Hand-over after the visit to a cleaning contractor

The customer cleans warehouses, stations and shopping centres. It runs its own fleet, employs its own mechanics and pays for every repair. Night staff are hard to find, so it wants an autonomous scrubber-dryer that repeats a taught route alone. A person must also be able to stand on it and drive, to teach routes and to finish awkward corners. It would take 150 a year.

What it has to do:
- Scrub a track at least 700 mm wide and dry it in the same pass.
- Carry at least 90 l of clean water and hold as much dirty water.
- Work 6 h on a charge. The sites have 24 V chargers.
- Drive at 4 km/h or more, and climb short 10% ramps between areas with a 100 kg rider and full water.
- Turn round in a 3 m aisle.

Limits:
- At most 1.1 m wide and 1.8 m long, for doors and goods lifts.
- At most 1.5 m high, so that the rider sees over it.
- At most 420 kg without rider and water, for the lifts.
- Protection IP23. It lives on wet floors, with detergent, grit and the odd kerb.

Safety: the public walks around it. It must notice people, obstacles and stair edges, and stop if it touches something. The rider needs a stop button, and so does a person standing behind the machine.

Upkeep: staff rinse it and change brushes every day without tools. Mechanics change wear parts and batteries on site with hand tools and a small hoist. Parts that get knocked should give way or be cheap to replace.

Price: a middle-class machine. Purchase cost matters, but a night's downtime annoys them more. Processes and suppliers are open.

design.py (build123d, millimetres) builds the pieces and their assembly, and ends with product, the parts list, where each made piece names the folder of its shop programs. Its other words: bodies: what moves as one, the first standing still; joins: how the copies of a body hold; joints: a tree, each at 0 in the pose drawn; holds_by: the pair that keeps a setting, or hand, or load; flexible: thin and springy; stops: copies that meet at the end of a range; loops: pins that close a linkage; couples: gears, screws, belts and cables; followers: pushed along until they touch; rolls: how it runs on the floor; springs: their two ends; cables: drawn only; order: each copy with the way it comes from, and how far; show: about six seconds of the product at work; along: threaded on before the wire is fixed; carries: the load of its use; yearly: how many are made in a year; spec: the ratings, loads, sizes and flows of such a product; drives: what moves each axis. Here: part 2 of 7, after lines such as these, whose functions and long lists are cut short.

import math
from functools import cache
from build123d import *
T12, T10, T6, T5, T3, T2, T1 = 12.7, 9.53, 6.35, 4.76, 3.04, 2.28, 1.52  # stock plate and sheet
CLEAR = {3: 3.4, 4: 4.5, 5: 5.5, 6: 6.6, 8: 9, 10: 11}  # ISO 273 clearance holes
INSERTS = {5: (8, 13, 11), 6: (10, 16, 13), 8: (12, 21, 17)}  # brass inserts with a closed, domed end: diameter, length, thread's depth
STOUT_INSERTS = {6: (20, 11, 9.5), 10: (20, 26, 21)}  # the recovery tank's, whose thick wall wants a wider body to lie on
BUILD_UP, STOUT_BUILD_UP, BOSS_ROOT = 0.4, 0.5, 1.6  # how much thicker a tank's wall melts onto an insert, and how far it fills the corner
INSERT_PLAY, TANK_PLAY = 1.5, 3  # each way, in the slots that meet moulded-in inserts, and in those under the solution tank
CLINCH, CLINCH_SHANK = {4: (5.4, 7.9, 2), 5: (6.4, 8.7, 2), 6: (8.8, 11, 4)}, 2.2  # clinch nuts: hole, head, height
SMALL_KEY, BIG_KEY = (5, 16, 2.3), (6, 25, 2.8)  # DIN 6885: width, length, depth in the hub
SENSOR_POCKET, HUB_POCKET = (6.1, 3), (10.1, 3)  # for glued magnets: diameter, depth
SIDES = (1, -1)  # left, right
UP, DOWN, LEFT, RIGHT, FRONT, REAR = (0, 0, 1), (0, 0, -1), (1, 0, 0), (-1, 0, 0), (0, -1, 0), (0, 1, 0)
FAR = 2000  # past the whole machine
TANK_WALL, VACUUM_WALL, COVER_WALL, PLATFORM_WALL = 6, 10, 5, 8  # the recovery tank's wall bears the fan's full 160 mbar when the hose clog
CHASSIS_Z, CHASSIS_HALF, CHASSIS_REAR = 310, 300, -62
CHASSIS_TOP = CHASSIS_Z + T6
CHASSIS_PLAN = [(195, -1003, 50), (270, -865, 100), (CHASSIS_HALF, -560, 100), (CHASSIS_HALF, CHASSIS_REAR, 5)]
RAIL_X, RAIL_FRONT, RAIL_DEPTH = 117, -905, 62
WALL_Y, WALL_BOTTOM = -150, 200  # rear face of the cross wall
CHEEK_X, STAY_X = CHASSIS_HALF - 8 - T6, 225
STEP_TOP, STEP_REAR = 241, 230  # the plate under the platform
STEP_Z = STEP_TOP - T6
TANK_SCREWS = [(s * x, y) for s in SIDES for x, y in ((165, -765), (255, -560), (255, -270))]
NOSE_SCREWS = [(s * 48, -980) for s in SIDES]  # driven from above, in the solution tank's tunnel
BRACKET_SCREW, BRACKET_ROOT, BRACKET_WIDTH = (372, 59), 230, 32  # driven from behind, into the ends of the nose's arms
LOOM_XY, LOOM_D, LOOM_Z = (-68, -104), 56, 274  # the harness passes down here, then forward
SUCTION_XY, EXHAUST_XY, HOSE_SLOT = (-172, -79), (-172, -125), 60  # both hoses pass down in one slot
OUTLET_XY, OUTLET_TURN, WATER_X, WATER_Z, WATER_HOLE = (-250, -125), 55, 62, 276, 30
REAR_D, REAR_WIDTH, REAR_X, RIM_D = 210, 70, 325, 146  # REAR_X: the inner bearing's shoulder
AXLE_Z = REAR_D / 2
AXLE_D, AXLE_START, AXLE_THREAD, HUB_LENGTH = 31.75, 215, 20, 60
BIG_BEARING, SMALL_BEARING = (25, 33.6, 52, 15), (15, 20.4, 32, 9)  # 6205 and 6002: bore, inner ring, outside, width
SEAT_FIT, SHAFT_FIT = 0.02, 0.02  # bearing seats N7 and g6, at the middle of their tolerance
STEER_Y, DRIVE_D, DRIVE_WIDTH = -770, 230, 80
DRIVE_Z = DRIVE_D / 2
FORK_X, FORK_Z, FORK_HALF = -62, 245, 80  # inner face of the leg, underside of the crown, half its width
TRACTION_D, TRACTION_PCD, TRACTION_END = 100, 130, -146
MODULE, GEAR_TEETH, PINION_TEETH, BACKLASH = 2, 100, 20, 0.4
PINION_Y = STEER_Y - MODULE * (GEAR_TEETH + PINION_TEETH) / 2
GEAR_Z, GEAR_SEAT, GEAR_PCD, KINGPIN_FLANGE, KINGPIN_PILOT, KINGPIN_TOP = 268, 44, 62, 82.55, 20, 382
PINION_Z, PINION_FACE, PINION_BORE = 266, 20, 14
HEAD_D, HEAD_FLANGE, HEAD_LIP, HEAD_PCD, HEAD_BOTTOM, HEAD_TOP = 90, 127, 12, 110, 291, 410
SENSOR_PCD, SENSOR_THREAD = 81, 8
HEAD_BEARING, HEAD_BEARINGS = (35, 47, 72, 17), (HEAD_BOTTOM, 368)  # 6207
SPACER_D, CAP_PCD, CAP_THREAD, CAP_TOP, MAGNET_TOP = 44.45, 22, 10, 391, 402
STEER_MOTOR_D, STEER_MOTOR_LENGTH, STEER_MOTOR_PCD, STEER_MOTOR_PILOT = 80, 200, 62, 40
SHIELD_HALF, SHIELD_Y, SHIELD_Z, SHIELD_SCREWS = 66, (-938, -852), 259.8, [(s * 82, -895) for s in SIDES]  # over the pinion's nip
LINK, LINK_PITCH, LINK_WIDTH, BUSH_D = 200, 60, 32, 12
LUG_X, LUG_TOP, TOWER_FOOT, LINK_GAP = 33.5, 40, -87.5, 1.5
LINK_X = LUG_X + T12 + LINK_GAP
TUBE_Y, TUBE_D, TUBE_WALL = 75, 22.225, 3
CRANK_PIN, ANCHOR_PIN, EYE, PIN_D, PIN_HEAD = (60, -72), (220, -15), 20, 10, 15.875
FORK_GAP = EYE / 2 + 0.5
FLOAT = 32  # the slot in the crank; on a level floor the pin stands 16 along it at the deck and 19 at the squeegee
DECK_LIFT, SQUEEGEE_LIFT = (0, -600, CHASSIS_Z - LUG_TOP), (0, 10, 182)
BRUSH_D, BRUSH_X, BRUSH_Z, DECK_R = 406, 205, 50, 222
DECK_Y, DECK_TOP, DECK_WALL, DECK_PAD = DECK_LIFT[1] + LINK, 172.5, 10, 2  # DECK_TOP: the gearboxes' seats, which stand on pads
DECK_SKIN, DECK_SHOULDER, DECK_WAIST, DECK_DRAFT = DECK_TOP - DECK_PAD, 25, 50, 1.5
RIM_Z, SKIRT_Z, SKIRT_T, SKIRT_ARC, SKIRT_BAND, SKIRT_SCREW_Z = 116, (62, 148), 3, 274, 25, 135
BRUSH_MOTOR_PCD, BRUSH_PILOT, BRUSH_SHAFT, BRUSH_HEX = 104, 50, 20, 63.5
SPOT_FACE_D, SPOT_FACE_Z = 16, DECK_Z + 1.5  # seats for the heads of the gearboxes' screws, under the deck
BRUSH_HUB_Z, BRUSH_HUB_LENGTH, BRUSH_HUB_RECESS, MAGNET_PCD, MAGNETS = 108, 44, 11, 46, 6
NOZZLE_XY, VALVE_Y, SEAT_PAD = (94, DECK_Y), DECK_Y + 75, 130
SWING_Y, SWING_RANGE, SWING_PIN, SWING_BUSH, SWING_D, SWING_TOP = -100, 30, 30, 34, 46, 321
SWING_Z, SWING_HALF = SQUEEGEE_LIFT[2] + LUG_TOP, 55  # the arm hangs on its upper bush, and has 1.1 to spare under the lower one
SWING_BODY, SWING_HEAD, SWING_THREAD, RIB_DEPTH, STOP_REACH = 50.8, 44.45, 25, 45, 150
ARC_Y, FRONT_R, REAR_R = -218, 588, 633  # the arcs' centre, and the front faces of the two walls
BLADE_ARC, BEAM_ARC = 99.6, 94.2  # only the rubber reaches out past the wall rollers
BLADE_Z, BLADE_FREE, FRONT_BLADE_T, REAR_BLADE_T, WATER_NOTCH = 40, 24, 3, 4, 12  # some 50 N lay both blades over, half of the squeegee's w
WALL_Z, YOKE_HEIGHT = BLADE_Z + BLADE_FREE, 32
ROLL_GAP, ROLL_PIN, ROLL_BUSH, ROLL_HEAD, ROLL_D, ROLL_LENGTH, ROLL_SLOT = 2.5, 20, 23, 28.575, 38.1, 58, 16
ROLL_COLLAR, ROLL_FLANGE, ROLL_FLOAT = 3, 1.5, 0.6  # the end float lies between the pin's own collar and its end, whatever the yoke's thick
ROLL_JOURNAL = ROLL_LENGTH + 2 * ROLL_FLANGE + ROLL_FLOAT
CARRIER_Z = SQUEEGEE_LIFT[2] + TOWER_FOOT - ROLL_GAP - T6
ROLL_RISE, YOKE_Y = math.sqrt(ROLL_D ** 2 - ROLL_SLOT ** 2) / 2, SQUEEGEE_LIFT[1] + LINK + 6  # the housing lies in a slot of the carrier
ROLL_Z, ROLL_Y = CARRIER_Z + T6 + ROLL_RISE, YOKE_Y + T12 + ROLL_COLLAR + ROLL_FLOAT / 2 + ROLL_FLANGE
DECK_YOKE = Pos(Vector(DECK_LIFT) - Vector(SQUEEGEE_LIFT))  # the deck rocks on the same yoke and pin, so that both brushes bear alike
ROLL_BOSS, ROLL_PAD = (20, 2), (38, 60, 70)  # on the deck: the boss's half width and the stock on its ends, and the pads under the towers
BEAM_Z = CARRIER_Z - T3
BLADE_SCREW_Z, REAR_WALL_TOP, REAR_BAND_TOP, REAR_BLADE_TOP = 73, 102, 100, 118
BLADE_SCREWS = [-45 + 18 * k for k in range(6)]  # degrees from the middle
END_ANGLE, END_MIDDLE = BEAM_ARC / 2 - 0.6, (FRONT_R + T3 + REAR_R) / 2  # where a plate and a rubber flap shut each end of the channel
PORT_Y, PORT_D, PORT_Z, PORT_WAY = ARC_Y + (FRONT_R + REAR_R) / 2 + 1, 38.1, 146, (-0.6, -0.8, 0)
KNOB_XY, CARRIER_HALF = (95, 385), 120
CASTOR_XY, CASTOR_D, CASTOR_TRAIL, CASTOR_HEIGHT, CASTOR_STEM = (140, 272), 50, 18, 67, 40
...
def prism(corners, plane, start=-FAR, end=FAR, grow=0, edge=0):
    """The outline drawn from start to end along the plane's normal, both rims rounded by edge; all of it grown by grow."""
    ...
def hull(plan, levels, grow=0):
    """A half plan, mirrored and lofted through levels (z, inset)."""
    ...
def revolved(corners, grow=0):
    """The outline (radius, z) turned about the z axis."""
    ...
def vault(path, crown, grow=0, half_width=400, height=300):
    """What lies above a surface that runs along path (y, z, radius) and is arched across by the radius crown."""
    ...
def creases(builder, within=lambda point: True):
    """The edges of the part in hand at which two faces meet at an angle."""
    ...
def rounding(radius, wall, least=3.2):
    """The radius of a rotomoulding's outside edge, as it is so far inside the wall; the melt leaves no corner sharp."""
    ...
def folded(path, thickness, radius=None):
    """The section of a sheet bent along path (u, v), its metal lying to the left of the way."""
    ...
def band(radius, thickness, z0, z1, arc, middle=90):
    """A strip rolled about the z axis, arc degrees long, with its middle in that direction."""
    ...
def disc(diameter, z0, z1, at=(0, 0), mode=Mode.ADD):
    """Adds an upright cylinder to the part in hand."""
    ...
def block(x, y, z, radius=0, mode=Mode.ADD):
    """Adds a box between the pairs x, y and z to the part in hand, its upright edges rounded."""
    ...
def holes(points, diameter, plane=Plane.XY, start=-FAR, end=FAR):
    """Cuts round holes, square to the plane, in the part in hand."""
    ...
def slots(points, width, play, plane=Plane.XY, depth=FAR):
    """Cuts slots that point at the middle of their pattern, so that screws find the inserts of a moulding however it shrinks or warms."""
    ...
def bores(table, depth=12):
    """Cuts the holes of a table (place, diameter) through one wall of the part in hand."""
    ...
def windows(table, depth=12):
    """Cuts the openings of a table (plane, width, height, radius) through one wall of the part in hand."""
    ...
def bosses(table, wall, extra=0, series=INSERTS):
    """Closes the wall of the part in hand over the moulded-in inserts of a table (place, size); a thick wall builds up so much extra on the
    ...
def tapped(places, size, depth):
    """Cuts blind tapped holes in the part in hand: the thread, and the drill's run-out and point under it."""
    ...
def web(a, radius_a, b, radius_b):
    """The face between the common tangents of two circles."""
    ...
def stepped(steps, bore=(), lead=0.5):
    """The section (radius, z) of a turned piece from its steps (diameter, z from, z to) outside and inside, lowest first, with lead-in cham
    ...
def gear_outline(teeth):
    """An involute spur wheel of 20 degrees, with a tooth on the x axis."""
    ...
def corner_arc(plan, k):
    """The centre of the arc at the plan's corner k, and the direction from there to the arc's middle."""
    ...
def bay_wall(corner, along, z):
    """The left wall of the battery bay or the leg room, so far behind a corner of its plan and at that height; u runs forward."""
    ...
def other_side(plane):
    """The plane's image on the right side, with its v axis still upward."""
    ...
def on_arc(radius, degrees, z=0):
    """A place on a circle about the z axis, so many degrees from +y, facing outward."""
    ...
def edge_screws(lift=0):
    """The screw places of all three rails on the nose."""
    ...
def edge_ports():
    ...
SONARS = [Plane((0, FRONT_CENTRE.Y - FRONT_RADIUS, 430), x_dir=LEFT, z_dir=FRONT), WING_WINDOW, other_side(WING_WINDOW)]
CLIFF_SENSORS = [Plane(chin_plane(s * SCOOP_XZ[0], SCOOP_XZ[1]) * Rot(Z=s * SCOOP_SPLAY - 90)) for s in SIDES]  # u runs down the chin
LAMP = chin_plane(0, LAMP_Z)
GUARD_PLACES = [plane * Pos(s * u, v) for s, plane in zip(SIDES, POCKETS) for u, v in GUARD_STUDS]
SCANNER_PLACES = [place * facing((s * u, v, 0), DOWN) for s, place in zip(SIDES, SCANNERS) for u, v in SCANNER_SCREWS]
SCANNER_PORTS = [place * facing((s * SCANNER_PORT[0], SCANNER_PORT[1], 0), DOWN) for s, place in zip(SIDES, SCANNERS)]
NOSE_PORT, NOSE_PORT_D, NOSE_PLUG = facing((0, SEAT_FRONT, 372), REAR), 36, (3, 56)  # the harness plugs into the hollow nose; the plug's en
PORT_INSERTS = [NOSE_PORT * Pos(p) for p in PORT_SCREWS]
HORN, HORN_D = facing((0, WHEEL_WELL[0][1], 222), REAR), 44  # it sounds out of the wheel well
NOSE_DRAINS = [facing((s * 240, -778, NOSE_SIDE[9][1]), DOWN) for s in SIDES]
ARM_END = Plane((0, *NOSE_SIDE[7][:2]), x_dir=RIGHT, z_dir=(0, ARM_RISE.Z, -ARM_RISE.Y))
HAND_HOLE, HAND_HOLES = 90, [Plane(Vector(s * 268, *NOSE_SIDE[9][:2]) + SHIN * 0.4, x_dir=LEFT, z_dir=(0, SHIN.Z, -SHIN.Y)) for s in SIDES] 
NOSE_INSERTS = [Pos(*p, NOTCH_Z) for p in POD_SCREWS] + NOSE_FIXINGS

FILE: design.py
TRIM_INSERTS = edge_screws() + PORT_INSERTS  # in the dry wall, drilled in a jig once it has shrunk, so that they meet the long rails' holes
NOSE_BOSSES = [(p, 6) for p in NOSE_INSERTS]
NOSE_HOLES = [*((p, 8) for p in NOSE_DRAINS), (NOSE_PORT, NOSE_PORT_D + 0.5), (HORN, HORN_D), *((p, INSERTS[5][0]) for p in TRIM_INSERTS),
              *((p, INSERTS[6][0]) for p in SCANNER_PLACES),  # drilled in a jig too: the scanners' holes have no slots to take up shrinkage
              *((p, 10) for p in edge_ports()), *((p, 20) for p in SCANNER_PORTS), *((p, STUD_HOLE) for p in GUARD_PLACES)]
NOSE_WINDOWS = [*((plane, *WINDOW) for plane in (*SONARS, LAMP)), *((plane, *SCOOP) for plane in CLIFF_SENSORS), *((plane, HAND_HOLE, HAND_HOLE, HAND_HOLE / 2) for plane in HAND_HOLES)]

CAN_PLACE, STRAINER, PROBE = bay_wall(1, 80, 595).location, other_side(bay_wall(1, 100, 560)).location, other_side(bay_wall(0, 646, 365)).location
CAN_INSERTS, STRAINER_INSERTS = [CAN_PLACE * Pos(p) for p in CAN_SCREWS], [STRAINER * Pos(p) for p in STRAINER_SCREWS]
CATCH_FEET = [TAIL * Pos(s * CATCH_X, CATCH_FOOT) for s in SIDES]
BODY_FOOT_INSERTS, BAY_INSERTS = [facing((*p, CHASSIS_TOP), DOWN) for p in TANK_SCREWS], CAN_INSERTS + STRAINER_INSERTS + CATCH_FEET
BALANCE_BARBS = [facing((s * TUNNEL_HALF, *BALANCE_YZ), (-s, 0, 0)) for s in SIDES]
OUTLET = facing((*OUTLET_XY, CHASSIS_TOP), DOWN) * Rot(Z=-OUTLET_TURN)
EARS = [facing((s * (LUG_OUTER + LUG_GAP), *HINGE_YZ), (-s, 0, 0)) for s in SIDES]
PADS = [Pos(s * PAD_XY[0], PAD_XY[1], SEAM_REAR) for s in SIDES]
DRAIN_PLUG = facing((332.6, -228, 345), (1, -0.011, -0.038))
BODY_BOSSES = [*((p, 8) for p in BODY_FOOT_INSERTS), *((p, 6) for p in BAY_INSERTS)]
BODY_HOLES = [*((p, BARB_D) for p in (*BALANCE_BARBS, OUTLET, DRAIN_PLUG)), (PROBE, 14), (FILLER.location, 50), *((p, 8) for p in PADS)]

LUG_INSERTS = [facing((s * LUG_OUTER, *HINGE_YZ), (s, 0, 0)) for s in SIDES]
FAN_INSERTS = [Pos(x, FAN_Y + y, WELL_Z) for x, y in FAN_SCREWS]
KNEE = corner_arc(TANK_SIDE, 4)[0] + Vector(TANK_SIDE[4][2], 0)  # the tank's rearmost line, as y and z
CATCH_INSERTS = [BACK * Pos(-s * CATCH_X, CATCH_V) for s in SIDES]
BACK_INSERTS = [BACK * Pos(p) for p in BACK_SCREWS]
TANK_INSERTS = CATCH_INSERTS + BACK_INSERTS
ROOF_INSERTS = [*FAN_INSERTS, LID_STOP]  # above the water; set hot in holes that are drilled once the tank has shrunk, so that they meet the fan's flange
DRAIN = facing((0, SUMP_Y, DRAIN_Z), FRONT)
TANK_BOSSES = [*((p, 10) for p in LUG_INSERTS), *((p, 6) for p in TANK_INSERTS)]
TANK_HOLES = [(DRAIN, DRAIN_D), (Pos(0, FAN_Y, WELL_Z), CAGE_D), (INLET, INLET_D), *((p, INSERTS[6][0]) for p in ROOF_INSERTS)]
TANK_WINDOWS = [(Plane(MANHOLE), *MANHOLE_SIZE)]

COLUMN_SCREWS = [COLUMN * Pos(p) for p in circle_of(COLUMN_PCD)]
COWL_PLACES = [COLUMN * Pos(p) for p in COWL_SCREWS]
SCREEN_PLACES = [Pos(*p, LID_TOP) for p in SCREEN_SCREWS]
LEAF_PLACES = [facing((s * HINGE_X + u, LID_REAR, HINGE_Z + HINGE_REACH), REAR) for s in SIDES for u in HINGE_SCREWS]
HOSE_END = Plane((0, *HOSE_PATH[-1]), x_dir=LEFT, z_dir=Vector(0, *HOSE_PATH[-1]) - Vector(0, *HOSE_PATH[-2][:2]))
CLIP_HEIGHT = (Vector(0, *LID_GROOVE[2][:2]) - HOSE_END.origin).dot(HOSE_END.y_dir)
CLIP = HOSE_END * Pos(0, CLIP_HEIGHT, 10) * Rot(X=90)
LID_BOSSES = [(CLIP, 5)]
LID_HOLES = [(COLUMN.location, COLUMN_SPIGOT), *((p, CLEAR[5]) for p in COLUMN_SCREWS + COWL_PLACES + SCREEN_PLACES), *((p, CLEAR[6]) for p in LEAF_PLACES),
             *((LID_LOCK * p, LOCK_SLEEVE[0]) for p in (Pos(Z=LOCK_SLEEVE[2] - 2), facing((0, 0, LID_GAP), DOWN))), *((Pos(*p, LID_TOP), SWITCH_HOLE) for p in (STOP_XY, KEY_XY, HORN_XY))]
LID_WINDOWS = [(Plane((0, SCREEN_Y, LID_TOP)), *SCREEN_CUT), LID_ACCESS]

PLATFORM_HOLES = [*((Pos(*p, TREAD_FLOOR), CLEAR[5]) for p in TREAD_SCREWS + PEDAL_SCREWS), (Pos(*PEDAL_XY, TREAD_FLOOR), 12),
                  *((facing((s * x, *PLATFORM_PIVOT), (s * way, 0, 0)), d) for s in SIDES for x, way, d in ((ARM_X, -1, PIVOT_HOLE), (378, 1, PIVOT_HEAD)))]
PLATFORM_WINDOWS = [(Plane((0, TREAD_Y, PLATFORM_ROOF), x_dir=LEFT, z_dir=DOWN), *TREAD_WINDOW)]

STOP_SCREWS = [(Pos(0, SWING_Y) * Rot(Z=-s * SWING_RANGE) * Pos(s * (SWING_HALF + 6.5), STOP_REACH)).position for s in SIDES]
PUMP_Y = -235
PUMP_SCREWS = [(WATER_X + u, PUMP_Y) for u in (-36, 36)]
VALVE = Pos(NOZZLE_XY[0], VALVE_Y, DECK_SKIN) * Rot(Z=90)
VALVE_SCREWS = [(u, -28) for u in (-14, 14)]
NOZZLES = [Pos(s * NOZZLE_XY[0], NOZZLE_XY[1], DECK_SKIN) * Rot(Z=-90) for s in SIDES]
ROLL = facing((0, ROLL_Y, ROLL_Z), REAR)
DECK_ROLL, DECK_STOP_Z = DECK_YOKE * ROLL, DECK_LIFT[2] + TOWER_FOOT - ROLL_GAP
MODULE_SCREWS = [(x + s * (w / 2 + 7), z) for x, z, w, *_ in MODULES.values() for s in SIDES]
BOX_FACE = Plane((0, BOX_Y + T2, 0), x_dir=RIGHT, z_dir=REAR)
BOARD_PLACE = BOX_FACE * Pos(-BOARD_XZ[0], BOARD_XZ[1], STANDOFF - T2)
BRUSHES = [Pos(s * BRUSH_X, DECK_Y) for s in SIDES]
SHROUDS = [brush * Rot(Z=-90 * s) for s, brush in zip(SIDES, BRUSHES)]
SKIRT_SCREWS = [on_arc(DECK_R, 60 * k, SKIRT_SCREW_Z) for k in range(-2, 3)]
CAGE_RING, BASKET_RING = facing((0, CAGE_REACH - INTAKE_ENDS[1] + SOCKET_DEPTH - O_RING_BACK, 0), REAR), Pos(Z=O_RING_BACK)
ACTUATOR = Plane((0, *ANCHOR_PIN), x_dir=LEFT, z_dir=Vector(0, *CRANK_PIN) - Vector(0, *ANCHOR_PIN)).location


# ================================================================ the rotomoulded skin
# Each form is built twice: as it is, and drawn in by its wall for the room inside.
@cache
def solution_tank_form(wall=0):
    with BuildPart() as tank:
        add(hull(BODY_PLAN, BODY_LEVELS, -wall))
        add(prism(BODY_SIDE, Plane.YZ, grow=-wall), mode=Mode.INTERSECT)
        fillet(creases(tank), 20 - wall)
        add(hull(BAY_PLAN, [(z, (z - SEAM_REAR) * BAY_DRAFT) for z in (250, 800)], wall), mode=Mode.SUBTRACT)  # battery bay and leg room
        fillet(creases(tank), 13 - wall)
        add(prism(TUNNEL, Plane.YZ, -TUNNEL_HALF, TUNNEL_HALF, wall, 15), mode=Mode.SUBTRACT)  # over the steering head
        fillet(creases(tank), 11 - wall)
        add(mirrored(prism(LUG_NOTCH, Plane.YZ, LUG_INNER - LUG_GAP, LUG_OUTER + LUG_GAP, wall, 14)), mode=Mode.SUBTRACT)
        fillet(creases(tank), 10.5 - wall)
        add(mirrored(prism(EAR_POCKET, EAR, 0, 60, wall, 10)), mode=Mode.SUBTRACT)  # round the pivots' heads
        fillet(creases(tank), rounding(7, wall))
    return tank.part


def make_solution_tank():
    with BuildPart() as tank:
        add(solution_tank_form())
        add(solution_tank_form(TANK_WALL), mode=Mode.SUBTRACT)
        bosses(BODY_BOSSES, TANK_WALL, BUILD_UP)
        bores(BODY_HOLES)
        bores([(place, SLEEVE_D) for place in EARS], 70)
    return tank.part


@cache
def recovery_tank_form(wall=0):
    less = 0.9 * wall  # what an edge's radius loses inside: the melt fills corners a little
    with BuildPart() as shoulders:
        add(vault(SHOULDER, SHOULDER_CROWN, wall))
        add(prism(both_sides(HUMP_PLAN), HUMP, grow=-wall), mode=Mode.SUBTRACT)
        fillet(creases(shoulders, lambda p: abs(p.X) < 300 and -1200 < p.Y < 50 and p.Z < min(1230, 1750 + 0.7 * p.Y)), 9 + wall)
    with BuildPart() as trough:
        add(prism(both_sides(LID_PLAN), Plane.XY, grow=4 + wall))
        add(prism(TROUGH, Plane.YZ, grow=wall), mode=Mode.INTERSECT)
        fillet(creases(trough, lambda p: p.Y < 90 and p.Z < 1400), 8 + wall)
    with BuildPart() as bead:
        extrude(outline(both_sides(BEAD_PLAN), Plane.XY.offset(-12), wall / math.cos(math.radians(BEAD_TAPER))), 12 + BEAD_DEPTH + wall, dir=UP, taper=BEAD_TAPER)
        fillet(bead.edges().group_by(Axis.Z)[-1], 10 + wall)
    with BuildPart() as tank:
        add(hull(TANK_PLAN, TANK_LEVELS, -wall))
        add(mirrored(prism(FLANK_PANEL, FLANK, -120, 0, -wall, 50)))
        fillet(creases(tank, lambda p: 570 < p.Z < 1200 and p.Y < 190), 20 + wall)
        add(prism(TANK_SIDE, Plane.YZ, grow=-wall), mode=Mode.INTERSECT)
        fillet(creases(tank), 22 - wall)
        add(shoulders.part, mode=Mode.SUBTRACT)
        fillet(creases(tank), 17 - less)
        add(trough.part, mode=Mode.SUBTRACT)  # the lid lies in it
        fillet(creases(tank), 15.5 - less)
        add(prism(WELL, Plane.YZ, -WELL_HALF, WELL_HALF, wall, 20), mode=Mode.SUBTRACT)  # fan well and duct
        fillet(creases(tank), 15.2 - less)
        add(prism(CHASE, Plane.XZ, -200, -CHASE_FRONT, wall, 20), mode=Mode.SUBTRACT)
        fillet(creases(tank), 14 - less)
        add(prism(TANK_GROOVE, Plane.YZ, -30, 30, wall, 22), mode=Mode.SUBTRACT)  # for the drain hose
        fillet(creases(tank), 14.5 - less)
        add(mirrored(prism(TANK_LUG, Plane.YZ, LUG_INNER, LUG_OUTER, -wall, 14 + wall - less)))
        add(prism(SUMP, Plane.YZ, -52, 52, -wall, 16))
        fillet(creases(tank), 6 + wall)
        add([bead.part.moved(place) for place in BEADS], mode=Mode.SUBTRACT)
        fillet(creases(tank), 15 - less)
        add(mirrored(prism(GRIP, Plane.YZ, GRIP_FLOOR, 400, wall, 9)), mode=Mode.SUBTRACT)
        fillet(creases(tank), rounding(6, wall, 2.7))
    return tank.part


def make_recovery_tank():
    with BuildPart() as tank:
        add(recovery_tank_form())
        add(recovery_tank_form(VACUUM_WALL), mode=Mode.SUBTRACT)
        bosses(TANK_BOSSES, VACUUM_WALL, STOUT_BUILD_UP, STOUT_INSERTS)
        bores(TANK_HOLES)
        windows(TANK_WINDOWS)
    return tank.part


@cache
def lid_form(wall=0):
    with BuildPart() as pedestal:
        loft([outline(both_sides(PEDESTAL), COLUMN.offset(z), -14 - 0.3 * z - 1.04 * wall) for z in (-74, -wall)])
        fillet(pedestal.edges().group_by(Axis(COLUMN.origin, COLUMN.z_dir))[-1], 9.5 - wall)
    with BuildPart() as dome:
        block((-180, 180), (-1050, -50), (900, LID_TOP - wall))  # flat round the console
        add(vault(LID_DOME, LID_CROWN, wall, 200), mode=Mode.SUBTRACT)
        fillet(creases(dome, lambda p: abs(p.X) < 179 and -1000 < p.Y < -60 and p.Z > 1200), 120 - wall)
        add(prism(LID_SIDE, Plane.YZ, grow=-wall), mode=Mode.INTERSECT)
        fillet(creases(dome, lambda p: abs(p.X) < 179 and p.Y > -110), 18 - wall)
    with BuildPart() as lid:
        add(hull(LID_PLAN, LID_LEVELS, -wall))
        add(dome.part, mode=Mode.INTERSECT)
        fillet(creases(lid), 14 - wall)
        add(pedestal.part)
        fillet(creases(lid), 8 + wall)
        add(prism(LID_GROOVE, Plane.YZ, -27, 27, wall, 20), mode=Mode.SUBTRACT)  # for the drain hose
        fillet(creases(lid), 9.5 - wall)
    return lid.part


def make_lid():
    with BuildPart() as lid:
        add(lid_form())
        add(lid_form(COVER_WALL), mode=Mode.SUBTRACT)
        bosses(LID_BOSSES, COVER_WALL)
        bores(LID_HOLES)
        windows(LID_WINDOWS)
    return lid.part


def corner_pocket(grow):
    """The room over the left scanner."""
    with BuildPart() as pocket:
        add(prism(POCKET_SECTION, POCKET_WAY, -400, 300, grow))
        add(prism(POCKET_REAR, Plane.YZ, grow=grow), mode=Mode.INTERSECT)
        split(bisect_by=POCKET.offset(-grow))
    return pocket.part

@cache
def nose_form(wall=0):
    with BuildPart() as relief:  # what the wing stands in from the belt
        add(prism(LEDGE_SECTION, LEDGE, -900, 300, wall))
        add(prism(both_sides(WING_PLAN), Plane.XY, grow=-wall), mode=Mode.SUBTRACT)
        fillet([e for e in creases(relief, lambda p: 151 + wall < p.X < 400 and p.Z < 600 and p.Y < -305) if e.bounding_box().size.Z < 200 and e.bounding_box().size.Y > 5], LEDGE_R + wall)
    with BuildPart() as seat:  # the solution tank stands in it
        add(prism(both_sides(BODY_PLAN), Plane.XY, grow=NOSE_GAP + wall))
        add(prism(NOSE_SHELF, Plane.YZ, grow=wall), mode=Mode.INTERSECT)
        fillet(creases(seat), 8 + wall)
        add(mirrored(prism(FLANK_ROOM[1], FLANK_ROOM[0], -120, 0, wall, 50)))
        fillet(creases(seat, lambda p: 600 < p.Z < 890 and p.Y < 0), 25 - wall)
    with BuildPart() as underside:
        add(revolved(CHIN, -wall))
        add(revolved(LEGS, -wall).moved(Pos(Y=LEGS_Y)))
        block((-600, 600), (-FAR, -300), (-10, FAR), mode=Mode.INTERSECT)
        fillet(creases(underside, lambda p: abs(p.X) < 590 and p.Y < -310 and 0 < p.Z < 280), 100 + wall)
    with BuildPart() as pocket:  # for the corner guard
        add(corner_pocket(wall))
        fillet(creases(pocket), 5 + wall)
    with BuildPart() as nose:
        add(prism(both_sides(NOSE_PLAN), Plane.XY, -30, 880, -wall))
        add(prism(both_sides(NOSE_TAPER), Plane.XZ, grow=-wall), mode=Mode.INTERSECT)
        fillet(nose.edges(Select.NEW).filter_by_position(Axis.Z, 0, 500).filter_by_position(Axis.Y, -FAR, -410), 100 - wall)
        add(underside.part, mode=Mode.INTERSECT)
        fillet(creases(nose, lambda p: 0 < p.Z < 800 and p.Y < -410), 54 - wall)
        add(mirrored(relief.part), mode=Mode.SUBTRACT)
        fillet(creases(nose, lambda p: 0 < p.Z < 870 and p.Y < -410), 24 - wall)
        add(prism(NOSE_SIDE, Plane.YZ, grow=-wall), mode=Mode.INTERSECT)
        fillet(creases(nose), 14 - wall)
        add(seat.part, mode=Mode.SUBTRACT)
        fillet(creases(nose), 11 - wall)
        add(prism(both_sides(SCANNER_BAY), Plane.XY, -100, CHIN_Z, wall, 6), mode=Mode.SUBTRACT)
        fillet(creases(nose), 10.8 - wall)
        add(prism(both_sides(NOSE_ARCH), Plane.XZ, 790, 1300, wall, 25), mode=Mode.SUBTRACT)
        fillet(creases(nose), 10.5 - wall)
        add(prism(both_sides(WHEEL_WELL), Plane.XY, grow=wall), mode=Mode.SUBTRACT)
        fillet(creases(nose), 10 - wall)
        add(prism(NOTCH, Plane.XY, NOTCH_Z, 800, wall, 8), mode=Mode.SUBTRACT)  # for the camera's stalk
        fillet(creases(nose), 9.5 - wall)
        add(mirrored(pocket.part), mode=Mode.SUBTRACT)
        fillet(creases(nose), rounding(6.5, wall))
    return nose.part


def make_nose():
    with BuildPart() as nose:
        add(nose_form())
        add(nose_form(COVER_WALL), mode=Mode.SUBTRACT)
        bosses(NOSE_BOSSES, COVER_WALL)
        bores(NOSE_HOLES)
        windows(NOSE_WINDOWS)
    return nose.part


@cache
def platform_form(wall=0):
    with BuildPart() as platform:
        add(hull(PLATFORM_PLAN, PLATFORM_LEVELS, -wall))
        add(prism(PLATFORM_SIDE, Plane.YZ, grow=-wall), mode=Mode.INTERSECT)
        fillet(creases(platform), 14 - wall)
        add(prism(both_sides([(ARM_X, -500, 20), (ARM_X, PLATFORM_FRONT, 20)]), Plane.XY, grow=wall), mode=Mode.SUBTRACT)
        fillet(creases(platform), 10 - wall)
        add(prism(both_sides([(ARM_X - 6, -500, 20), (ARM_X - 6, 275, 120)]), Plane.XY, 0, PLATFORM_ROOF, wall, 8), mode=Mode.SUBTRACT)  # over the chassis
        fillet(creases(platform), 9.5 - wall)
        recesses = [*((*tread, 30) for tread in TREADS), (*PEDAL_XY, PEDAL[0] + 20, PEDAL[1] + 20)]  # they reach down to the tread plate
        add([prism(both_sides([(long / 2, -wide / 2, 14), (long / 2, wide / 2, 14)]), Plane((x, y, 0)), TREAD_FLOOR, 400, wall, 9) for x, y, long, wide in recesses], mode=Mode.SUBTRACT)
    return platform.part


def make_platform():
    with BuildPart() as platform:
        add(platform_form())
        add(platform_form(PLATFORM_WALL), mode=Mode.SUBTRACT)
        bores(PLATFORM_HOLES)
        windows(PLATFORM_WINDOWS)
    return platform.part


def make_tread_plate():  # bears the rider, and works the presence switch
    width, length, radius = TREAD_WINDOW
    with BuildPart() as plate:
        with BuildSketch(Plane((0, TREAD_Y, TREAD_Z))):
            RectangleRounded(width - 4, length - 4, radius - 2)
        extrude(amount=T10)
        holes(TREAD_SCREWS + PEDAL_SCREWS, 5)
        holes(SPRINGS, 6)
        holes([PEDAL_XY], 12)
    return plate.part


def make_platform_stop():  # its top lies as the tread plate does under a rider
    tops = [(y, TREAD_Z - (y - PLATFORM_PIVOT[0]) * math.tan(math.radians(PLATFORM_RANGE)), 5) for y in PLATFORM_STOP_Y]
    with BuildPart() as stop:
        with BuildSketch(Plane.YZ):
            add(outline([*((y, STEP_TOP) for y in PLATFORM_STOP_Y), *tops[::-1]]))
        extrude(amount=T6)
    return stop.part


def make_platform_spring():
    with BuildPart() as spring:
        disc(SPRING_D, 0, SPRING_FITTED)
        holes([(0, 0)], SPRING_D - 2 * SPRING_WIRE)
    return spring.part


# ================================================================ the welded chassis
def hose_slot(front, rear):
    """The outline of the slot in which suction and exhaust hose pass a plate."""
    return [(SUCTION_XY[0] + s * HOSE_SLOT / 2, y, 20) for s, y in ((-1, front), (1, front), (1, rear), (-1, rear))]


def make_chassis_plate():
    with BuildPart() as plate:
        with BuildSketch(Plane.XY.offset(CHASSIS_Z)):
            add(outline(both_sides(CHASSIS_PLAN)))
            with Locations(Pos(OUTLET_XY) * Rot(Z=OUTLET_TURN) * Pos(X=10)):
                SlotCenterToCenter(20, 34, mode=Mode.SUBTRACT)
            add(outline(hose_slot(WALL_Y + 1, 0)), mode=Mode.SUBTRACT)
            with Locations(NOSE_SCREWS):
                SlotCenterToCenter(2 * TANK_PLAY, CLEAR[6] + 1, rotation=90, mode=Mode.SUBTRACT)
        extrude(amount=T6)
        holes([(0, STEER_Y)], HEAD_D + 0.3)
        holes([(0, PINION_Y)], STEER_MOTOR_PILOT + 0.2)
        holes(circle_of(HEAD_PCD, about=(0, STEER_Y)), CLEAR[8])
        slots(TANK_SCREWS, CLEAR[8], TANK_PLAY)
        holes(circle_of(STEER_MOTOR_PCD, about=(0, PINION_Y)) + BOX_SCREWS, CLEAR[6])
        holes(TIE_RODS, 8)
        holes(PUMP_SCREWS + SHIELD_SCREWS, 5)
        holes([LOOM_XY], LOOM_D)
        holes([(0, SWING_Y)], SWING_D + 0.2)
    return plate.part


def make_rail():
    with BuildPart() as rail:
        with BuildSketch(Plane.YZ):
            add(outline([(RAIL_FRONT, CHASSIS_Z), (RAIL_FRONT, CHASSIS_Z - 20, 5), (RAIL_FRONT + 60, CHASSIS_Z - RAIL_DEPTH, 30), (WALL_Y - T6, CHASSIS_Z - RAIL_DEPTH), (WALL_Y - T6, CHASSIS_Z)]))
        extrude(amount=T6)
        holes([(DECK_LIFT[1] + y, DECK_LIFT[2]) for y in (0, LINK)], 22, Plane.YZ)  # for the driver
    return rail.part


def make_cross_wall():
    with BuildPart() as wall:
        with BuildSketch(Plane.XZ.offset(-WALL_Y)):
            with Locations((0, WALL_BOTTOM)):
                Rectangle(2 * CHEEK_X, CHASSIS_Z - WALL_BOTTOM, align=(Align.CENTER, Align.MIN))
        extrude(amount=T6)
        holes([(LOOM_XY[0], LOOM_Z)], LOOM_D, Plane.XZ)
        holes([(WATER_X, WATER_Z)], WATER_HOLE, Plane.XZ)
    return wall.part


def make_nose_bracket():  # reaches out from under the chassis plate, and up behind an arm of the nose
    (x, v), half = BRACKET_SCREW, BRACKET_WIDTH / 2
    top = (CHASSIS_Z - ARM_END.offset(T10).origin.Z) / ARM_END.y_dir.Z
    with BuildPart() as bracket:
        with BuildSketch():
            add(outline([(BRACKET_ROOT, top), (BRACKET_ROOT, top - 16, 5), (x + half, top - 34, 20), (x + half, v + half, 12), (x - half, v + half, 12), (x - half, top, 10)]))
            with Locations(BRACKET_SCREW):
                SlotCenterToCenter(2 * TANK_PLAY, CLEAR[8], mode=Mode.SUBTRACT)
        extrude(amount=T10)
    return bracket.part


def make_cheek():
    with BuildPart() as cheek:
        with BuildSketch(Plane.YZ):
            add(outline([(-268, CHASSIS_Z), (CHASSIS_REAR, CHASSIS_Z), (CHASSIS_REAR, STEP_TOP + 6, 12), (STEP_REAR, STEP_TOP + 6, 5), (STEP_REAR, 215, 10),
                         (120, 190, 40), (32, 70, 34), (-32, 70, 34), (WALL_Y, WALL_BOTTOM - 8, 40), (-268, 244, 20)]))
        extrude(amount=T6)
        holes([(0, AXLE_Z)], AXLE_D + 0.2, Plane.YZ)
        holes([PLATFORM_PIVOT], 16.2, Plane.YZ)
    return cheek.part


def make_axle_stay():
    with BuildPart() as stay:
        with BuildSketch(Plane.YZ):
            add(outline([(-110, STEP_Z), (60, STEP_Z), (60, STEP_Z - 12, 10), (28, 72, 28), (-28, 72, 28), (-110, STEP_Z - 12, 10)]))
        extrude(amount=T6)
        holes([(0, AXLE_Z)], AXLE_D + 0.2, Plane.YZ)
    return stay.part


def make_step_plate():
    with BuildPart() as step:
        with BuildSketch(Plane.XY.offset(STEP_Z)):
            with Locations((0, WALL_Y)):
                Rectangle(2 * CHEEK_X, STEP_REAR - WALL_Y, align=(Align.CENTER, Align.MIN))
            add(outline(hose_slot(WALL_Y - 30, -10)), mode=Mode.SUBTRACT)
        extrude(amount=T6)
        holes([(0, SWING_Y)], SWING_D + 0.2)
        holes([LOOM_XY], PORT_HOLE)
        holes([(p.X, p.Y) for p in STOP_SCREWS], 8)
        holes(BUFFERS, CLEAR[8])
        holes(SPRINGS, 9.5)
        holes(BOX_SCREWS, 14)  # for the driver
        holes([PRESENCE_XY], 12.5)
    return step.part


def make_stub_axle():
    bore = BIG_BEARING[0]
    with BuildPart() as axle:
        add(revolved(stepped([(AXLE_D, AXLE_START - REAR_X, 0), (bore, 0, HUB_LENGTH - 0.5)])))  # 6205 seats
        tapped([Pos(Z=HUB_LENGTH - 0.5)], 10, AXLE_THREAD)
    return axle.part


def make_wheel_spacer():
    bore, _, _, width = BIG_BEARING
    with BuildPart() as spacer:
        add(revolved(stepped([(AXLE_D, width, HUB_LENGTH - width)], [(bore + 0.5, width, HUB_LENGTH - width)], 0.3)))
    return spacer.part


def make_pivot_boss():
    reach = ARM_X - ARM_PLAY - CHEEK_X - T6
    with BuildPart() as boss:
        add(revolved(stepped([(16, -5, 0), (BOSS_D, 0, reach)])))
        tapped([Pos(Z=reach)], 10, AXLE_THREAD)
    return boss.part


def make_swing_housing():
    with BuildPart() as housing:
        add(revolved(stepped([(SWING_D, STEP_Z, STEP_TOP), (SWING_BODY, STEP_TOP, CHASSIS_Z), (SWING_D, CHASSIS_Z, SWING_TOP)], [(SWING_BUSH, STEP_Z, SWING_TOP)])))
    return housing.part


# ================================================================ steering
def make_fork():
    with BuildPart() as fork:
        with BuildSketch(Plane.XZ):
            add(outline(folded([(FORK_X, DRIVE_Z - FORK_HALF), (FORK_X, FORK_Z), (52, FORK_Z)], T10, 12)))
        extrude(amount=FORK_HALF, both=True)
        add(prism(both_sides([(FORK_HALF, DRIVE_Z - FORK_HALF, FORK_HALF), (FORK_HALF, 400)]), Plane.YZ), mode=Mode.INTERSECT)
        fillet(fork.edges().filter_by(Axis.Z).group_by(Axis.X)[-1], 45)
        holes([(0, DRIVE_Z)], TRACTION_D + 0.5, Plane.YZ)
        holes(circle_of(TRACTION_PCD, 6, 0, (0, DRIVE_Z)), CLEAR[8], Plane.YZ)
        holes([(0, 0)], KINGPIN_PILOT + 0.2)
        holes(circle_of(GEAR_PCD), CLEAR[8])
    return fork.part


def make_kingpin():
    crown = FORK_Z + T10
    with BuildPart() as kingpin:
        add(revolved(stepped([(KINGPIN_PILOT, crown - 8, crown), (KINGPIN_FLANGE, crown, GEAR_Z), (GEAR_SEAT - 0.04, GEAR_Z, HEAD_BOTTOM), (HEAD_BEARING[0] - SHAFT_FIT, HEAD_BOTTOM, KINGPIN_TOP)])))  # slides into two 6207
        fillet(kingpin.edges().filter_by(GeomType.CIRCLE).filter_by_position(Axis.Z, HEAD_BOTTOM - 0.1, HEAD_BOTTOM + 0.1).sort_by(SortBy.RADIUS)[0], 1)
        holes(circle_of(GEAR_PCD), CLEAR[8])
        tapped([Pos(*p, KINGPIN_TOP) for p in circle_of(CAP_PCD, 3, 60)], 5, CAP_THREAD)
    return kingpin.part


def make_kingpin_spacer():
    low, high = HEAD_BEARINGS[0] + HEAD_BEARING[3], HEAD_BEARINGS[1]
    with BuildPart() as spacer:
        add(revolved(stepped([(SPACER_D, low, high)], [(HEAD_BEARING[0] + 0.5, low, high)], 1)))
    return spacer.part


def make_kingpin_cap():  # clamps the inner rings, and holds the angle sensor's magnet 17 clear of the steel
    seat = HEAD_BEARINGS[1] + HEAD_BEARING[3]
    with BuildPart() as cap:
        add(revolved(stepped([(HEAD_BEARING[0] - 0.1, KINGPIN_TOP + 0.5, seat), (SPACER_D, seat, CAP_TOP), (10, CAP_TOP, MAGNET_TOP)])))
        holes(circle_of(CAP_PCD, 3, 60), CLEAR[5])
        holes([(0, 0)], SENSOR_POCKET[0], start=MAGNET_TOP - SENSOR_POCKET[1])
    return cap.part


def make_steering_housing():
    outside, width, (low, high) = HEAD_BEARING[2] - SEAT_FIT, HEAD_BEARING[3], HEAD_BEARINGS
    with BuildPart() as housing:
        add(revolved(stepped([(HEAD_D, HEAD_BOTTOM, CHASSIS_Z - HEAD_LIP), (HEAD_FLANGE, CHASSIS_Z - HEAD_LIP, CHASSIS_Z), (HEAD_D, CHASSIS_Z, HEAD_TOP)],
                             [(outside, low, low + width), (outside - 6, low + width, low + width + 3), (46, low + width + 3, high - 3), (outside - 6, high - 3, high), (outside, high, HEAD_TOP)])))  # 6207 seats; the waist guides the spacer
        holes(circle_of(HEAD_PCD), 8)
        tapped([Pos(*p, HEAD_TOP) for p in circle_of(SENSOR_PCD)], 4, SENSOR_THREAD)
    return housing.part


def make_steering_gear():
    with BuildPart() as gear:
        with BuildSketch():
            add(gear_outline(GEAR_TEETH))
            Circle(GEAR_SEAT / 2, mode=Mode.SUBTRACT)
            with PolarLocations(64, 6):
                Circle(18, mode=Mode.SUBTRACT)
        extrude(amount=T12)
        holes(circle_of(GEAR_PCD), 8)
    return gear.part


def make_pinion():
    with BuildPart() as pinion:
        with BuildSketch():
            add(gear_outline(PINION_TEETH))
            Circle(PINION_BORE / 2, mode=Mode.SUBTRACT)
            Rectangle(PINION_BORE / 2 + SMALL_KEY[2], SMALL_KEY[0], align=(Align.MIN, Align.CENTER), mode=Mode.SUBTRACT)  # DIN 6885 keyway
        extrude(amount=PINION_FACE)
    return pinion.part


def make_pinion_shield():
    half = [(SHIELD_SCREWS[0][0] + 11, CHASSIS_Z), (SHIELD_HALF, CHASSIS_Z), (SHIELD_HALF, SHIELD_Z)]
    with BuildPart() as shield:
        with BuildSketch(Plane.XZ.offset(-SHIELD_Y[1])):
            add(outline(folded(both_sides(half), T2)))
        extrude(amount=SHIELD_Y[1] - SHIELD_Y[0])
        holes(SHIELD_SCREWS, CLEAR[5])
    return shield.part


# ================================================================ the lift linkage
def make_lift_lug():
    with BuildPart() as lug:
        with BuildSketch(Plane.YZ):
            add(outline([(-24, LUG_TOP), (30, LUG_TOP), (16, -LINK_PITCH - 16, 14), (-16, -LINK_PITCH - 16, 14)]))
        extrude(amount=T12)
        holes([(0, 0), (0, -LINK_PITCH)], 8, Plane.YZ)
    return lug.part


def make_lift_tower():
    with BuildPart() as tower:
        with BuildSketch(Plane.YZ):
            add(outline([(LINK - 30, TOWER_FOOT), (LINK + 30, TOWER_FOOT), (LINK + 15, 16, 13), (LINK - 15, 16, 13)]))
        extrude(amount=T12)
        holes([(LINK, 0), (LINK, -LINK_PITCH)], 8, Plane.YZ)
    return tower.part


def make_lift_link():
    with BuildPart() as link:
        with BuildSketch(Plane.YZ):
            with Locations((LINK / 2, 0)):
                SlotCenterToCenter(LINK, LINK_WIDTH)
        extrude(amount=T6)
        holes([(0, 0), (LINK, 0)], BUSH_D, Plane.YZ)
    return link.part


def make_cross_tube():
    with BuildPart() as tube:
        with BuildSketch(Plane.YZ):
            Circle(TUBE_D / 2)
            Circle(TUBE_D / 2 - TUBE_WALL, mode=Mode.SUBTRACT)
        extrude(amount=LINK_X, both=True)
        holes([(0, 0)], 3, end=0)  # vent for welding
    return tube.part


def make_lift_crank():
    pin = Vector(CRANK_PIN)
    slot, far = (pin + (pin - Vector(ANCHOR_PIN)).normalized() * reach for reach in (FLOAT / 2, FLOAT))
    with BuildPart() as crank:
        with BuildSketch(Plane.YZ):
            with Locations((TUBE_Y, 0)):
                Circle(19)
            SlotCenterPoint(slot, pin, 30)
            add([web((TUBE_Y, 0), 19, (end.X, end.Y), 15) for end in (pin, far)])
            SlotCenterPoint(slot, pin, PIN_D + 0.3, mode=Mode.SUBTRACT)  # the actuator only pulls: what it lowers floats on the floor
        extrude(amount=T6)
        holes([(TUBE_Y, 0)], TUBE_D + 0.3, Plane.YZ)
    return crank.part


def make_anchor_lug():
    y, z = ANCHOR_PIN
    with BuildPart() as lug:
        with BuildSketch(Plane.YZ):
            add(outline([(y - 13, LUG_TOP), (y - 13, z - 13, 12.5), (y + 12, z - 13, 12.5), (y + 26, LUG_TOP)]))
        extrude(amount=T6)
        holes([ANCHOR_PIN], PIN_D + 0.2, Plane.YZ)
    return lug.part


def make_actuator_pin():
    reach = FORK_GAP + T6
    with BuildPart() as pin:
        add(revolved(stepped([(PIN_HEAD, -reach - 3, -reach), (PIN_D - 0.1, -reach, reach + 4)])))
        add(band(4, 2, reach + 0.2, reach + 1.3, 360), mode=Mode.SUBTRACT)  # DIN 6799 groove
    return pin.part


# ================================================================ brush deck
def deck_form(wall=0):
    """Two round pans that meet in a waist."""
    with BuildPart() as pan:
        with BuildSketch(Plane.XY.offset(RIM_Z)) as plan:
            with Locations((BRUSH_X, DECK_Y), (-BRUSH_X, DECK_Y)):
                Circle(DECK_R - wall)
            fillet(plan.vertices().filter_by_position(Axis.X, -1, 1), DECK_WAIST + wall)
        extrude(amount=DECK_SKIN - wall - RIM_Z, taper=DECK_DRAFT)
        fillet(pan.edges().group_by(Axis.Z)[-1], DECK_SHOULDER - wall)
    return pan.part


def deck_casting(stock=0):
    """The outside of the deck before it is machined, with so much stock on its seats."""
    (radius, ends), (inner, outer, length), axis = ROLL_BOSS, ROLL_PAD, DECK_ROLL.position
    with BuildPart() as deck:
        add(deck_form())
        with BuildSketch(Plane.XY.offset(DECK_SKIN)):
            with Locations((BRUSH_X, DECK_Y), (-BRUSH_X, DECK_Y)):
                Circle(SEAT_PAD / 2)
        extrude(amount=DECK_PAD + stock, taper=10)
        with BuildSketch(Plane.XY.offset(DECK_SKIN)):
            with Locations([(s * (inner + outer) / 2, DECK_Y) for s in SIDES]):
                RectangleRounded(outer - inner, length, 6)
        extrude(amount=DECK_STOP_Z - DECK_SKIN, taper=10)
        with BuildPart(mode=Mode.PRIVATE) as boss:
            add(prism(both_sides([(radius + 2, DECK_SKIN), (radius, axis.Z + radius, 12)]), Plane.XZ))
            add(prism([(axis.Y - ends - 1.5, DECK_SKIN), (axis.Y + ROLL_LENGTH + ends + 1.5, DECK_SKIN), (axis.Y + ROLL_LENGTH + ends, axis.Z + radius + 1), (axis.Y - ends, axis.Z + radius + 1)], Plane.YZ), mode=Mode.INTERSECT)
        add(boss.part)
        fillet(creases(deck, lambda p: abs(p.Z - DECK_SKIN) < 0.1), 2)
    return deck.part


def make_deck_plate():
    with BuildPart() as deck:
        add(deck_casting())
        add(deck_form(DECK_WALL), mode=Mode.SUBTRACT)
        for side, shroud in zip(SIDES, SHROUDS):
            holes([(side * BRUSH_X, DECK_Y)], BRUSH_PILOT + 0.2)
            holes(circle_of(BRUSH_MOTOR_PCD, about=(side * BRUSH_X, DECK_Y)), CLEAR[8])
            holes(circle_of(BRUSH_MOTOR_PCD, about=(side * BRUSH_X, DECK_Y)), SPOT_FACE_D, end=SPOT_FACE_Z)
            bores([(shroud * place, 5) for place in SKIRT_SCREWS])
        bores([*((place, 8) for place in NOZZLES), *((VALVE * Pos(p), 5) for p in VALVE_SCREWS)], DECK_WALL + 2)
        holes([(0, 0)], ROLL_BUSH, Plane(DECK_ROLL), 0, ROLL_LENGTH)
        for y in (DECK_ROLL.position.Y - 8, DECK_ROLL.position.Y + ROLL_LENGTH):  # the boss's ends are milled for the bushes' flanges
            block((-ROLL_BOSS[0] - 5, ROLL_BOSS[0] + 5), (y, y + 8), (DECK_TOP, FAR), mode=Mode.SUBTRACT)
    return deck.part


def make_deck_skirt():  # as the bristles wear, its edge splays on the floor
    with BuildPart() as skirt:
        add(band(DECK_R, SKIRT_T, *SKIRT_Z, SKIRT_ARC))
        bores([(place, CLEAR[5]) for place in SKIRT_SCREWS])
    return skirt.part


def make_skirt_band():
    with BuildPart() as strip:
        add(band(DECK_R + SKIRT_T, T1, SKIRT_Z[1] - SKIRT_BAND, SKIRT_Z[1], SKIRT_ARC - 2))
        bores([(place, CLEAR[5]) for place in SKIRT_SCREWS])
    return strip.part


def make_brush_hub():
    with BuildPart() as hub:
        with BuildSketch():
            RegularPolygon(BRUSH_HEX / 2, 6, major_radius=False)
            Rectangle(BRUSH_SHAFT / 2 + BIG_KEY[2], BIG_KEY[0], align=(Align.MIN, Align.CENTER), mode=Mode.SUBTRACT)  # DIN 6885 keyway
        extrude(amount=BRUSH_HUB_LENGTH)
        add(revolved(stepped([(2 * BRUSH_HEX, 0, BRUSH_HUB_LENGTH)], [(28, 0, BRUSH_HUB_RECESS), (BRUSH_SHAFT, BRUSH_HUB_RECESS, BRUSH_HUB_LENGTH)])), mode=Mode.INTERSECT)
        holes(circle_of(MAGNET_PCD, MAGNETS, 0), HUB_POCKET[0], end=HUB_POCKET[1])
    return hub.part


# ================================================================ squeegee
def make_swing_plate():
    with BuildPart() as plate:
        with BuildSketch(Plane.XY.offset(SWING_Z)):
            add(outline(both_sides([(32, SWING_Y - 32, 28), (SWING_HALF, SWING_Y + 60, 60), (SWING_HALF, 235, 20), (28, 264, 10)])))
        extrude(amount=T10)
        holes([(0, SWING_Y)], SWING_PIN + 0.2)
    return plate.part


def make_swing_pin():
    top = SWING_TOP + 2.1
    with BuildPart() as pin:
        add(revolved(stepped([(SWING_HEAD, SWING_Z - RIB_DEPTH, SWING_Z), (SWING_PIN - 0.04, SWING_Z, top)])))
        tapped([Pos(Z=top)], 12, SWING_THREAD)
    return pin.part


def make_swing_rib():  # with it the head bears a rider's step on the raised beam
    start, end = SWING_Y + SWING_HEAD / 2, SQUEEGEE_LIFT[1] + 45
    with BuildPart() as rib:
        with BuildSketch(Plane.YZ):
            add(outline([(start, SWING_Z), (start, SWING_Z - RIB_DEPTH), (SQUEEGEE_LIFT[1], SWING_Z - RIB_DEPTH, 30), (end, SWING_Z - 10, 6), (end, SWING_Z)]))
        extrude(amount=T10 / 2, both=True)
    return rib.part


def make_yoke():  # joins the two towers, and carries the pin on which the beam or the deck rocks
    with BuildPart() as yoke:
        with BuildSketch(Plane.XZ.offset(-YOKE_Y)):
            with Locations((0, SQUEEGEE_LIFT[2] + TOWER_FOOT)):
                Rectangle(2 * LUG_X, YOKE_HEIGHT, align=(Align.CENTER, Align.MIN))
        extrude(amount=-T12)
        holes([(0, ROLL_Z)], ROLL_PIN + 0.2, Plane.XZ)
    return yoke.part


def make_roll_pin():  # its collar lies on the yoke's rear face
    top = ROLL_COLLAR + ROLL_JOURNAL
    with BuildPart() as pin:
        add(revolved(stepped([(ROLL_PIN - 0.04, -T12 - 4, 0), (ROLL_HEAD, 0, ROLL_COLLAR), (ROLL_PIN - 0.04, ROLL_COLLAR, top)])))
        tapped([Pos(Z=top)], 10, AXLE_THREAD)
    return pin.part


def make_roll_housing():
    with BuildPart() as housing:
        add(revolved(stepped([(ROLL_D, 0, ROLL_LENGTH)], [(ROLL_BUSH, 0, ROLL_LENGTH)])))
    return housing.part

def make_carrier():
    (knob_x, knob_y), rear = KNOB_XY, 400
    ear_x, ear_y = CASTOR_XY[0] + 26, CASTOR_XY[1] + CASTOR_LUG[0] - 7
    with BuildPart() as carrier:
        with BuildSketch(Plane.XY.offset(CARRIER_Z)):
            add(outline(both_sides([(56, 175, 10), (75, ear_y, 15), (ear_x, ear_y, 6), (ear_x, ear_y + 24, 6), (CARRIER_HALF, 362, 15), (CARRIER_HALF, rear, 6), (32, rear, 6), (32, 360, 20)])))
            with Locations((knob_x, knob_y + 15), (-knob_x, knob_y + 15)):
                SlotCenterToCenter(30, CLEAR[8], rotation=90, mode=Mode.SUBTRACT)  # open, so the beam tears free if it snags
            with Locations((0, ROLL_Y + ROLL_LENGTH / 2)):
                Rectangle(ROLL_SLOT, ROLL_LENGTH + 0.4, mode=Mode.SUBTRACT)
        extrude(amount=T6)
    return carrier.part


def make_castor_lug():
    reach, underside = CASTOR_LUG
    with BuildPart() as lug:
        with BuildSketch(Plane.YZ):
            add(outline(folded([(-16, underside), (reach, underside), (reach, CARRIER_Z + T6)], T6, 9)))
        extrude(amount=16, both=True)
        fillet(lug.edges().filter_by(Axis.Z).group_by(Axis.Y)[0], 10)
        holes([(0, 0)], CLEAR[10])
    return lug.part


def make_beam_top():
    with BuildPart() as top:
        add(band(FRONT_R - 6, REAR_R - FRONT_R + 6, BEAM_Z, CARRIER_Z, BEAM_ARC))
        for side in SIDES:
            ear, root = (side * ROLLER_XY[0], ROLLER_XY[1] - ARC_Y), on_arc(FRONT_R + 20, -side * (BEAM_ARC / 2 - 4)).position
            disc(40, BEAM_Z, CARRIER_Z, ear)
            extrude(Pos(Z=BEAM_Z) * web(ear, 20, (root.X, root.Y), 22), T3, dir=UP)
        holes([(s * ROLLER_XY[0], ROLLER_XY[1] - ARC_Y) for s in SIDES], 14.2)
        holes([(s * KNOB_XY[0], KNOB_XY[1] - ARC_Y) for s in SIDES], CLEAR[8])
        holes([(0, PORT_Y - ARC_Y)], PORT_D - 3)
    return top.part


def blade_holes(radius, diameter):
    """Cuts the row of blade screw holes in the part in hand."""
    bores([(on_arc(radius, angle, BLADE_SCREW_Z), diameter) for angle in BLADE_SCREWS])


def make_front_wall():
    with BuildPart() as wall:
        add(band(FRONT_R, T3, WALL_Z, BEAM_Z, BEAM_ARC))
        blade_holes(FRONT_R, CLINCH[6][0])
    return wall.part


def make_rear_wall():
    with BuildPart() as wall:
        add(band(REAR_R, T3, WALL_Z, REAR_WALL_TOP, BEAM_ARC))
        blade_holes(REAR_R, CLINCH[6][0])
    return wall.part


def make_beam_end():
    with BuildPart() as end:
        with BuildSketch(Plane.YZ):
            with Locations((FRONT_R + T3 + 0.1, WALL_Z)):
                Rectangle(REAR_R - FRONT_R - T3 - 0.2, BEAM_Z - WALL_Z, align=Align.MIN)
        extrude(amount=T3 / 2, both=True)
        holes([(END_MIDDLE, BLADE_SCREW_Z)], CLINCH[6][0], Plane.YZ)
    return end.part


def make_end_flap():  # keeps the air to the front blade's notches
    with BuildPart() as flap:
        with BuildSketch(Plane.YZ):
            with Locations((END_MIDDLE, BLADE_Z + BLADE_BITE)):
                Rectangle(REAR_R - FRONT_R - T3 - 1, BEAM_Z - BLADE_Z - BLADE_BITE - 0.3, align=(Align.CENTER, Align.MIN))
        extrude(amount=FRONT_BLADE_T / 2, both=True)
        holes([(END_MIDDLE, BLADE_SCREW_Z)], CLEAR[6], Plane.YZ)
    return flap.part


def make_front_blade():
    with BuildPart() as blade:
        add(band(FRONT_R - FRONT_BLADE_T, FRONT_BLADE_T, BLADE_Z, BEAM_Z - 0.6, BLADE_ARC))
        blade_holes(FRONT_R, CLEAR[6])
        add([band(FRONT_R - 10, 20, BLADE_Z - 1, BLADE_Z + WATER_NOTCH, 0.8, 90 + 10 * k) for k in range(-4, 5)], mode=Mode.SUBTRACT)  # notches let the water in
    return blade.part


def make_rear_blade():
    with BuildPart() as blade:
        add(band(REAR_R + T3, REAR_BLADE_T, BLADE_Z, REAR_BLADE_TOP, BLADE_ARC))
        blade_holes(REAR_R, CLEAR[6])
    return blade.part


def make_front_band():
    with BuildPart() as strip:
        add(band(FRONT_R - FRONT_BLADE_T - T1, T1, WALL_Z, BEAM_Z - 0.6, BEAM_ARC - 2))
        blade_holes(FRONT_R, CLEAR[6])
    return strip.part


def make_rear_band():
    with BuildPart() as strip:
        add(band(REAR_R + T3 + REAR_BLADE_T, T1, WALL_Z, REAR_BAND_TOP, BEAM_ARC - 2))
        blade_holes(REAR_R, CLEAR[6])
    return strip.part


def make_roller_post():
    with BuildPart() as post:
        add(revolved(stepped([(14, -T3, 0), (POST_D, 0, ROLLER_POST)])))
        holes([(0, 0)], 8)
    return post.part


# ================================================================ fittings of tanks and lid
def make_ear_sleeve():
    reach = SLEEVE_END - LUG_OUTER - LUG_GAP
    with BuildPart() as sleeve:
        disc(SLEEVE_D, 0, reach + 10)
        split(bisect_by=Plane((0, 0, reach)).rotated((0, -SLEEVE_MITRE, 0)), keep=Keep.BOTTOM)  # flush with the pocket's floor
        holes([(0, 0)], PIVOT_HOLE)
        holes([(0, 0)], PIVOT_HEAD, start=SLEEVE_SEAT)
    return sleeve.part


def make_lock_sleeve():  # joins the lid's two skins round the latch
    with BuildPart() as sleeve:
        disc(*LOCK_SLEEVE)
        holes([(0, 0)], SWITCH_HOLE)
    return sleeve.part


def make_intake_pipe():
    (start, end), radius, (length, depth) = INTAKE_ENDS, INTAKE_D / 2, INTAKE_LEAD
    with BuildPart() as pipe:
        with BuildSketch(Plane.XZ):
            add(outline([(radius - INTAKE_WALL, start), (radius, start), (radius, end - length), (radius - depth, end), (radius - INTAKE_WALL, end)]))
        revolve(axis=Axis.Z)
    return pipe.part


def make_fan_gasket():
    with BuildPart() as gasket:
        with BuildSketch():
            RectangleRounded(124, 172, 14)
        extrude(amount=FAN_GASKET)
        holes([(0, 0)], CAGE_D + 21)
        holes(FAN_SCREWS, CLEAR[6])
    return gasket.part
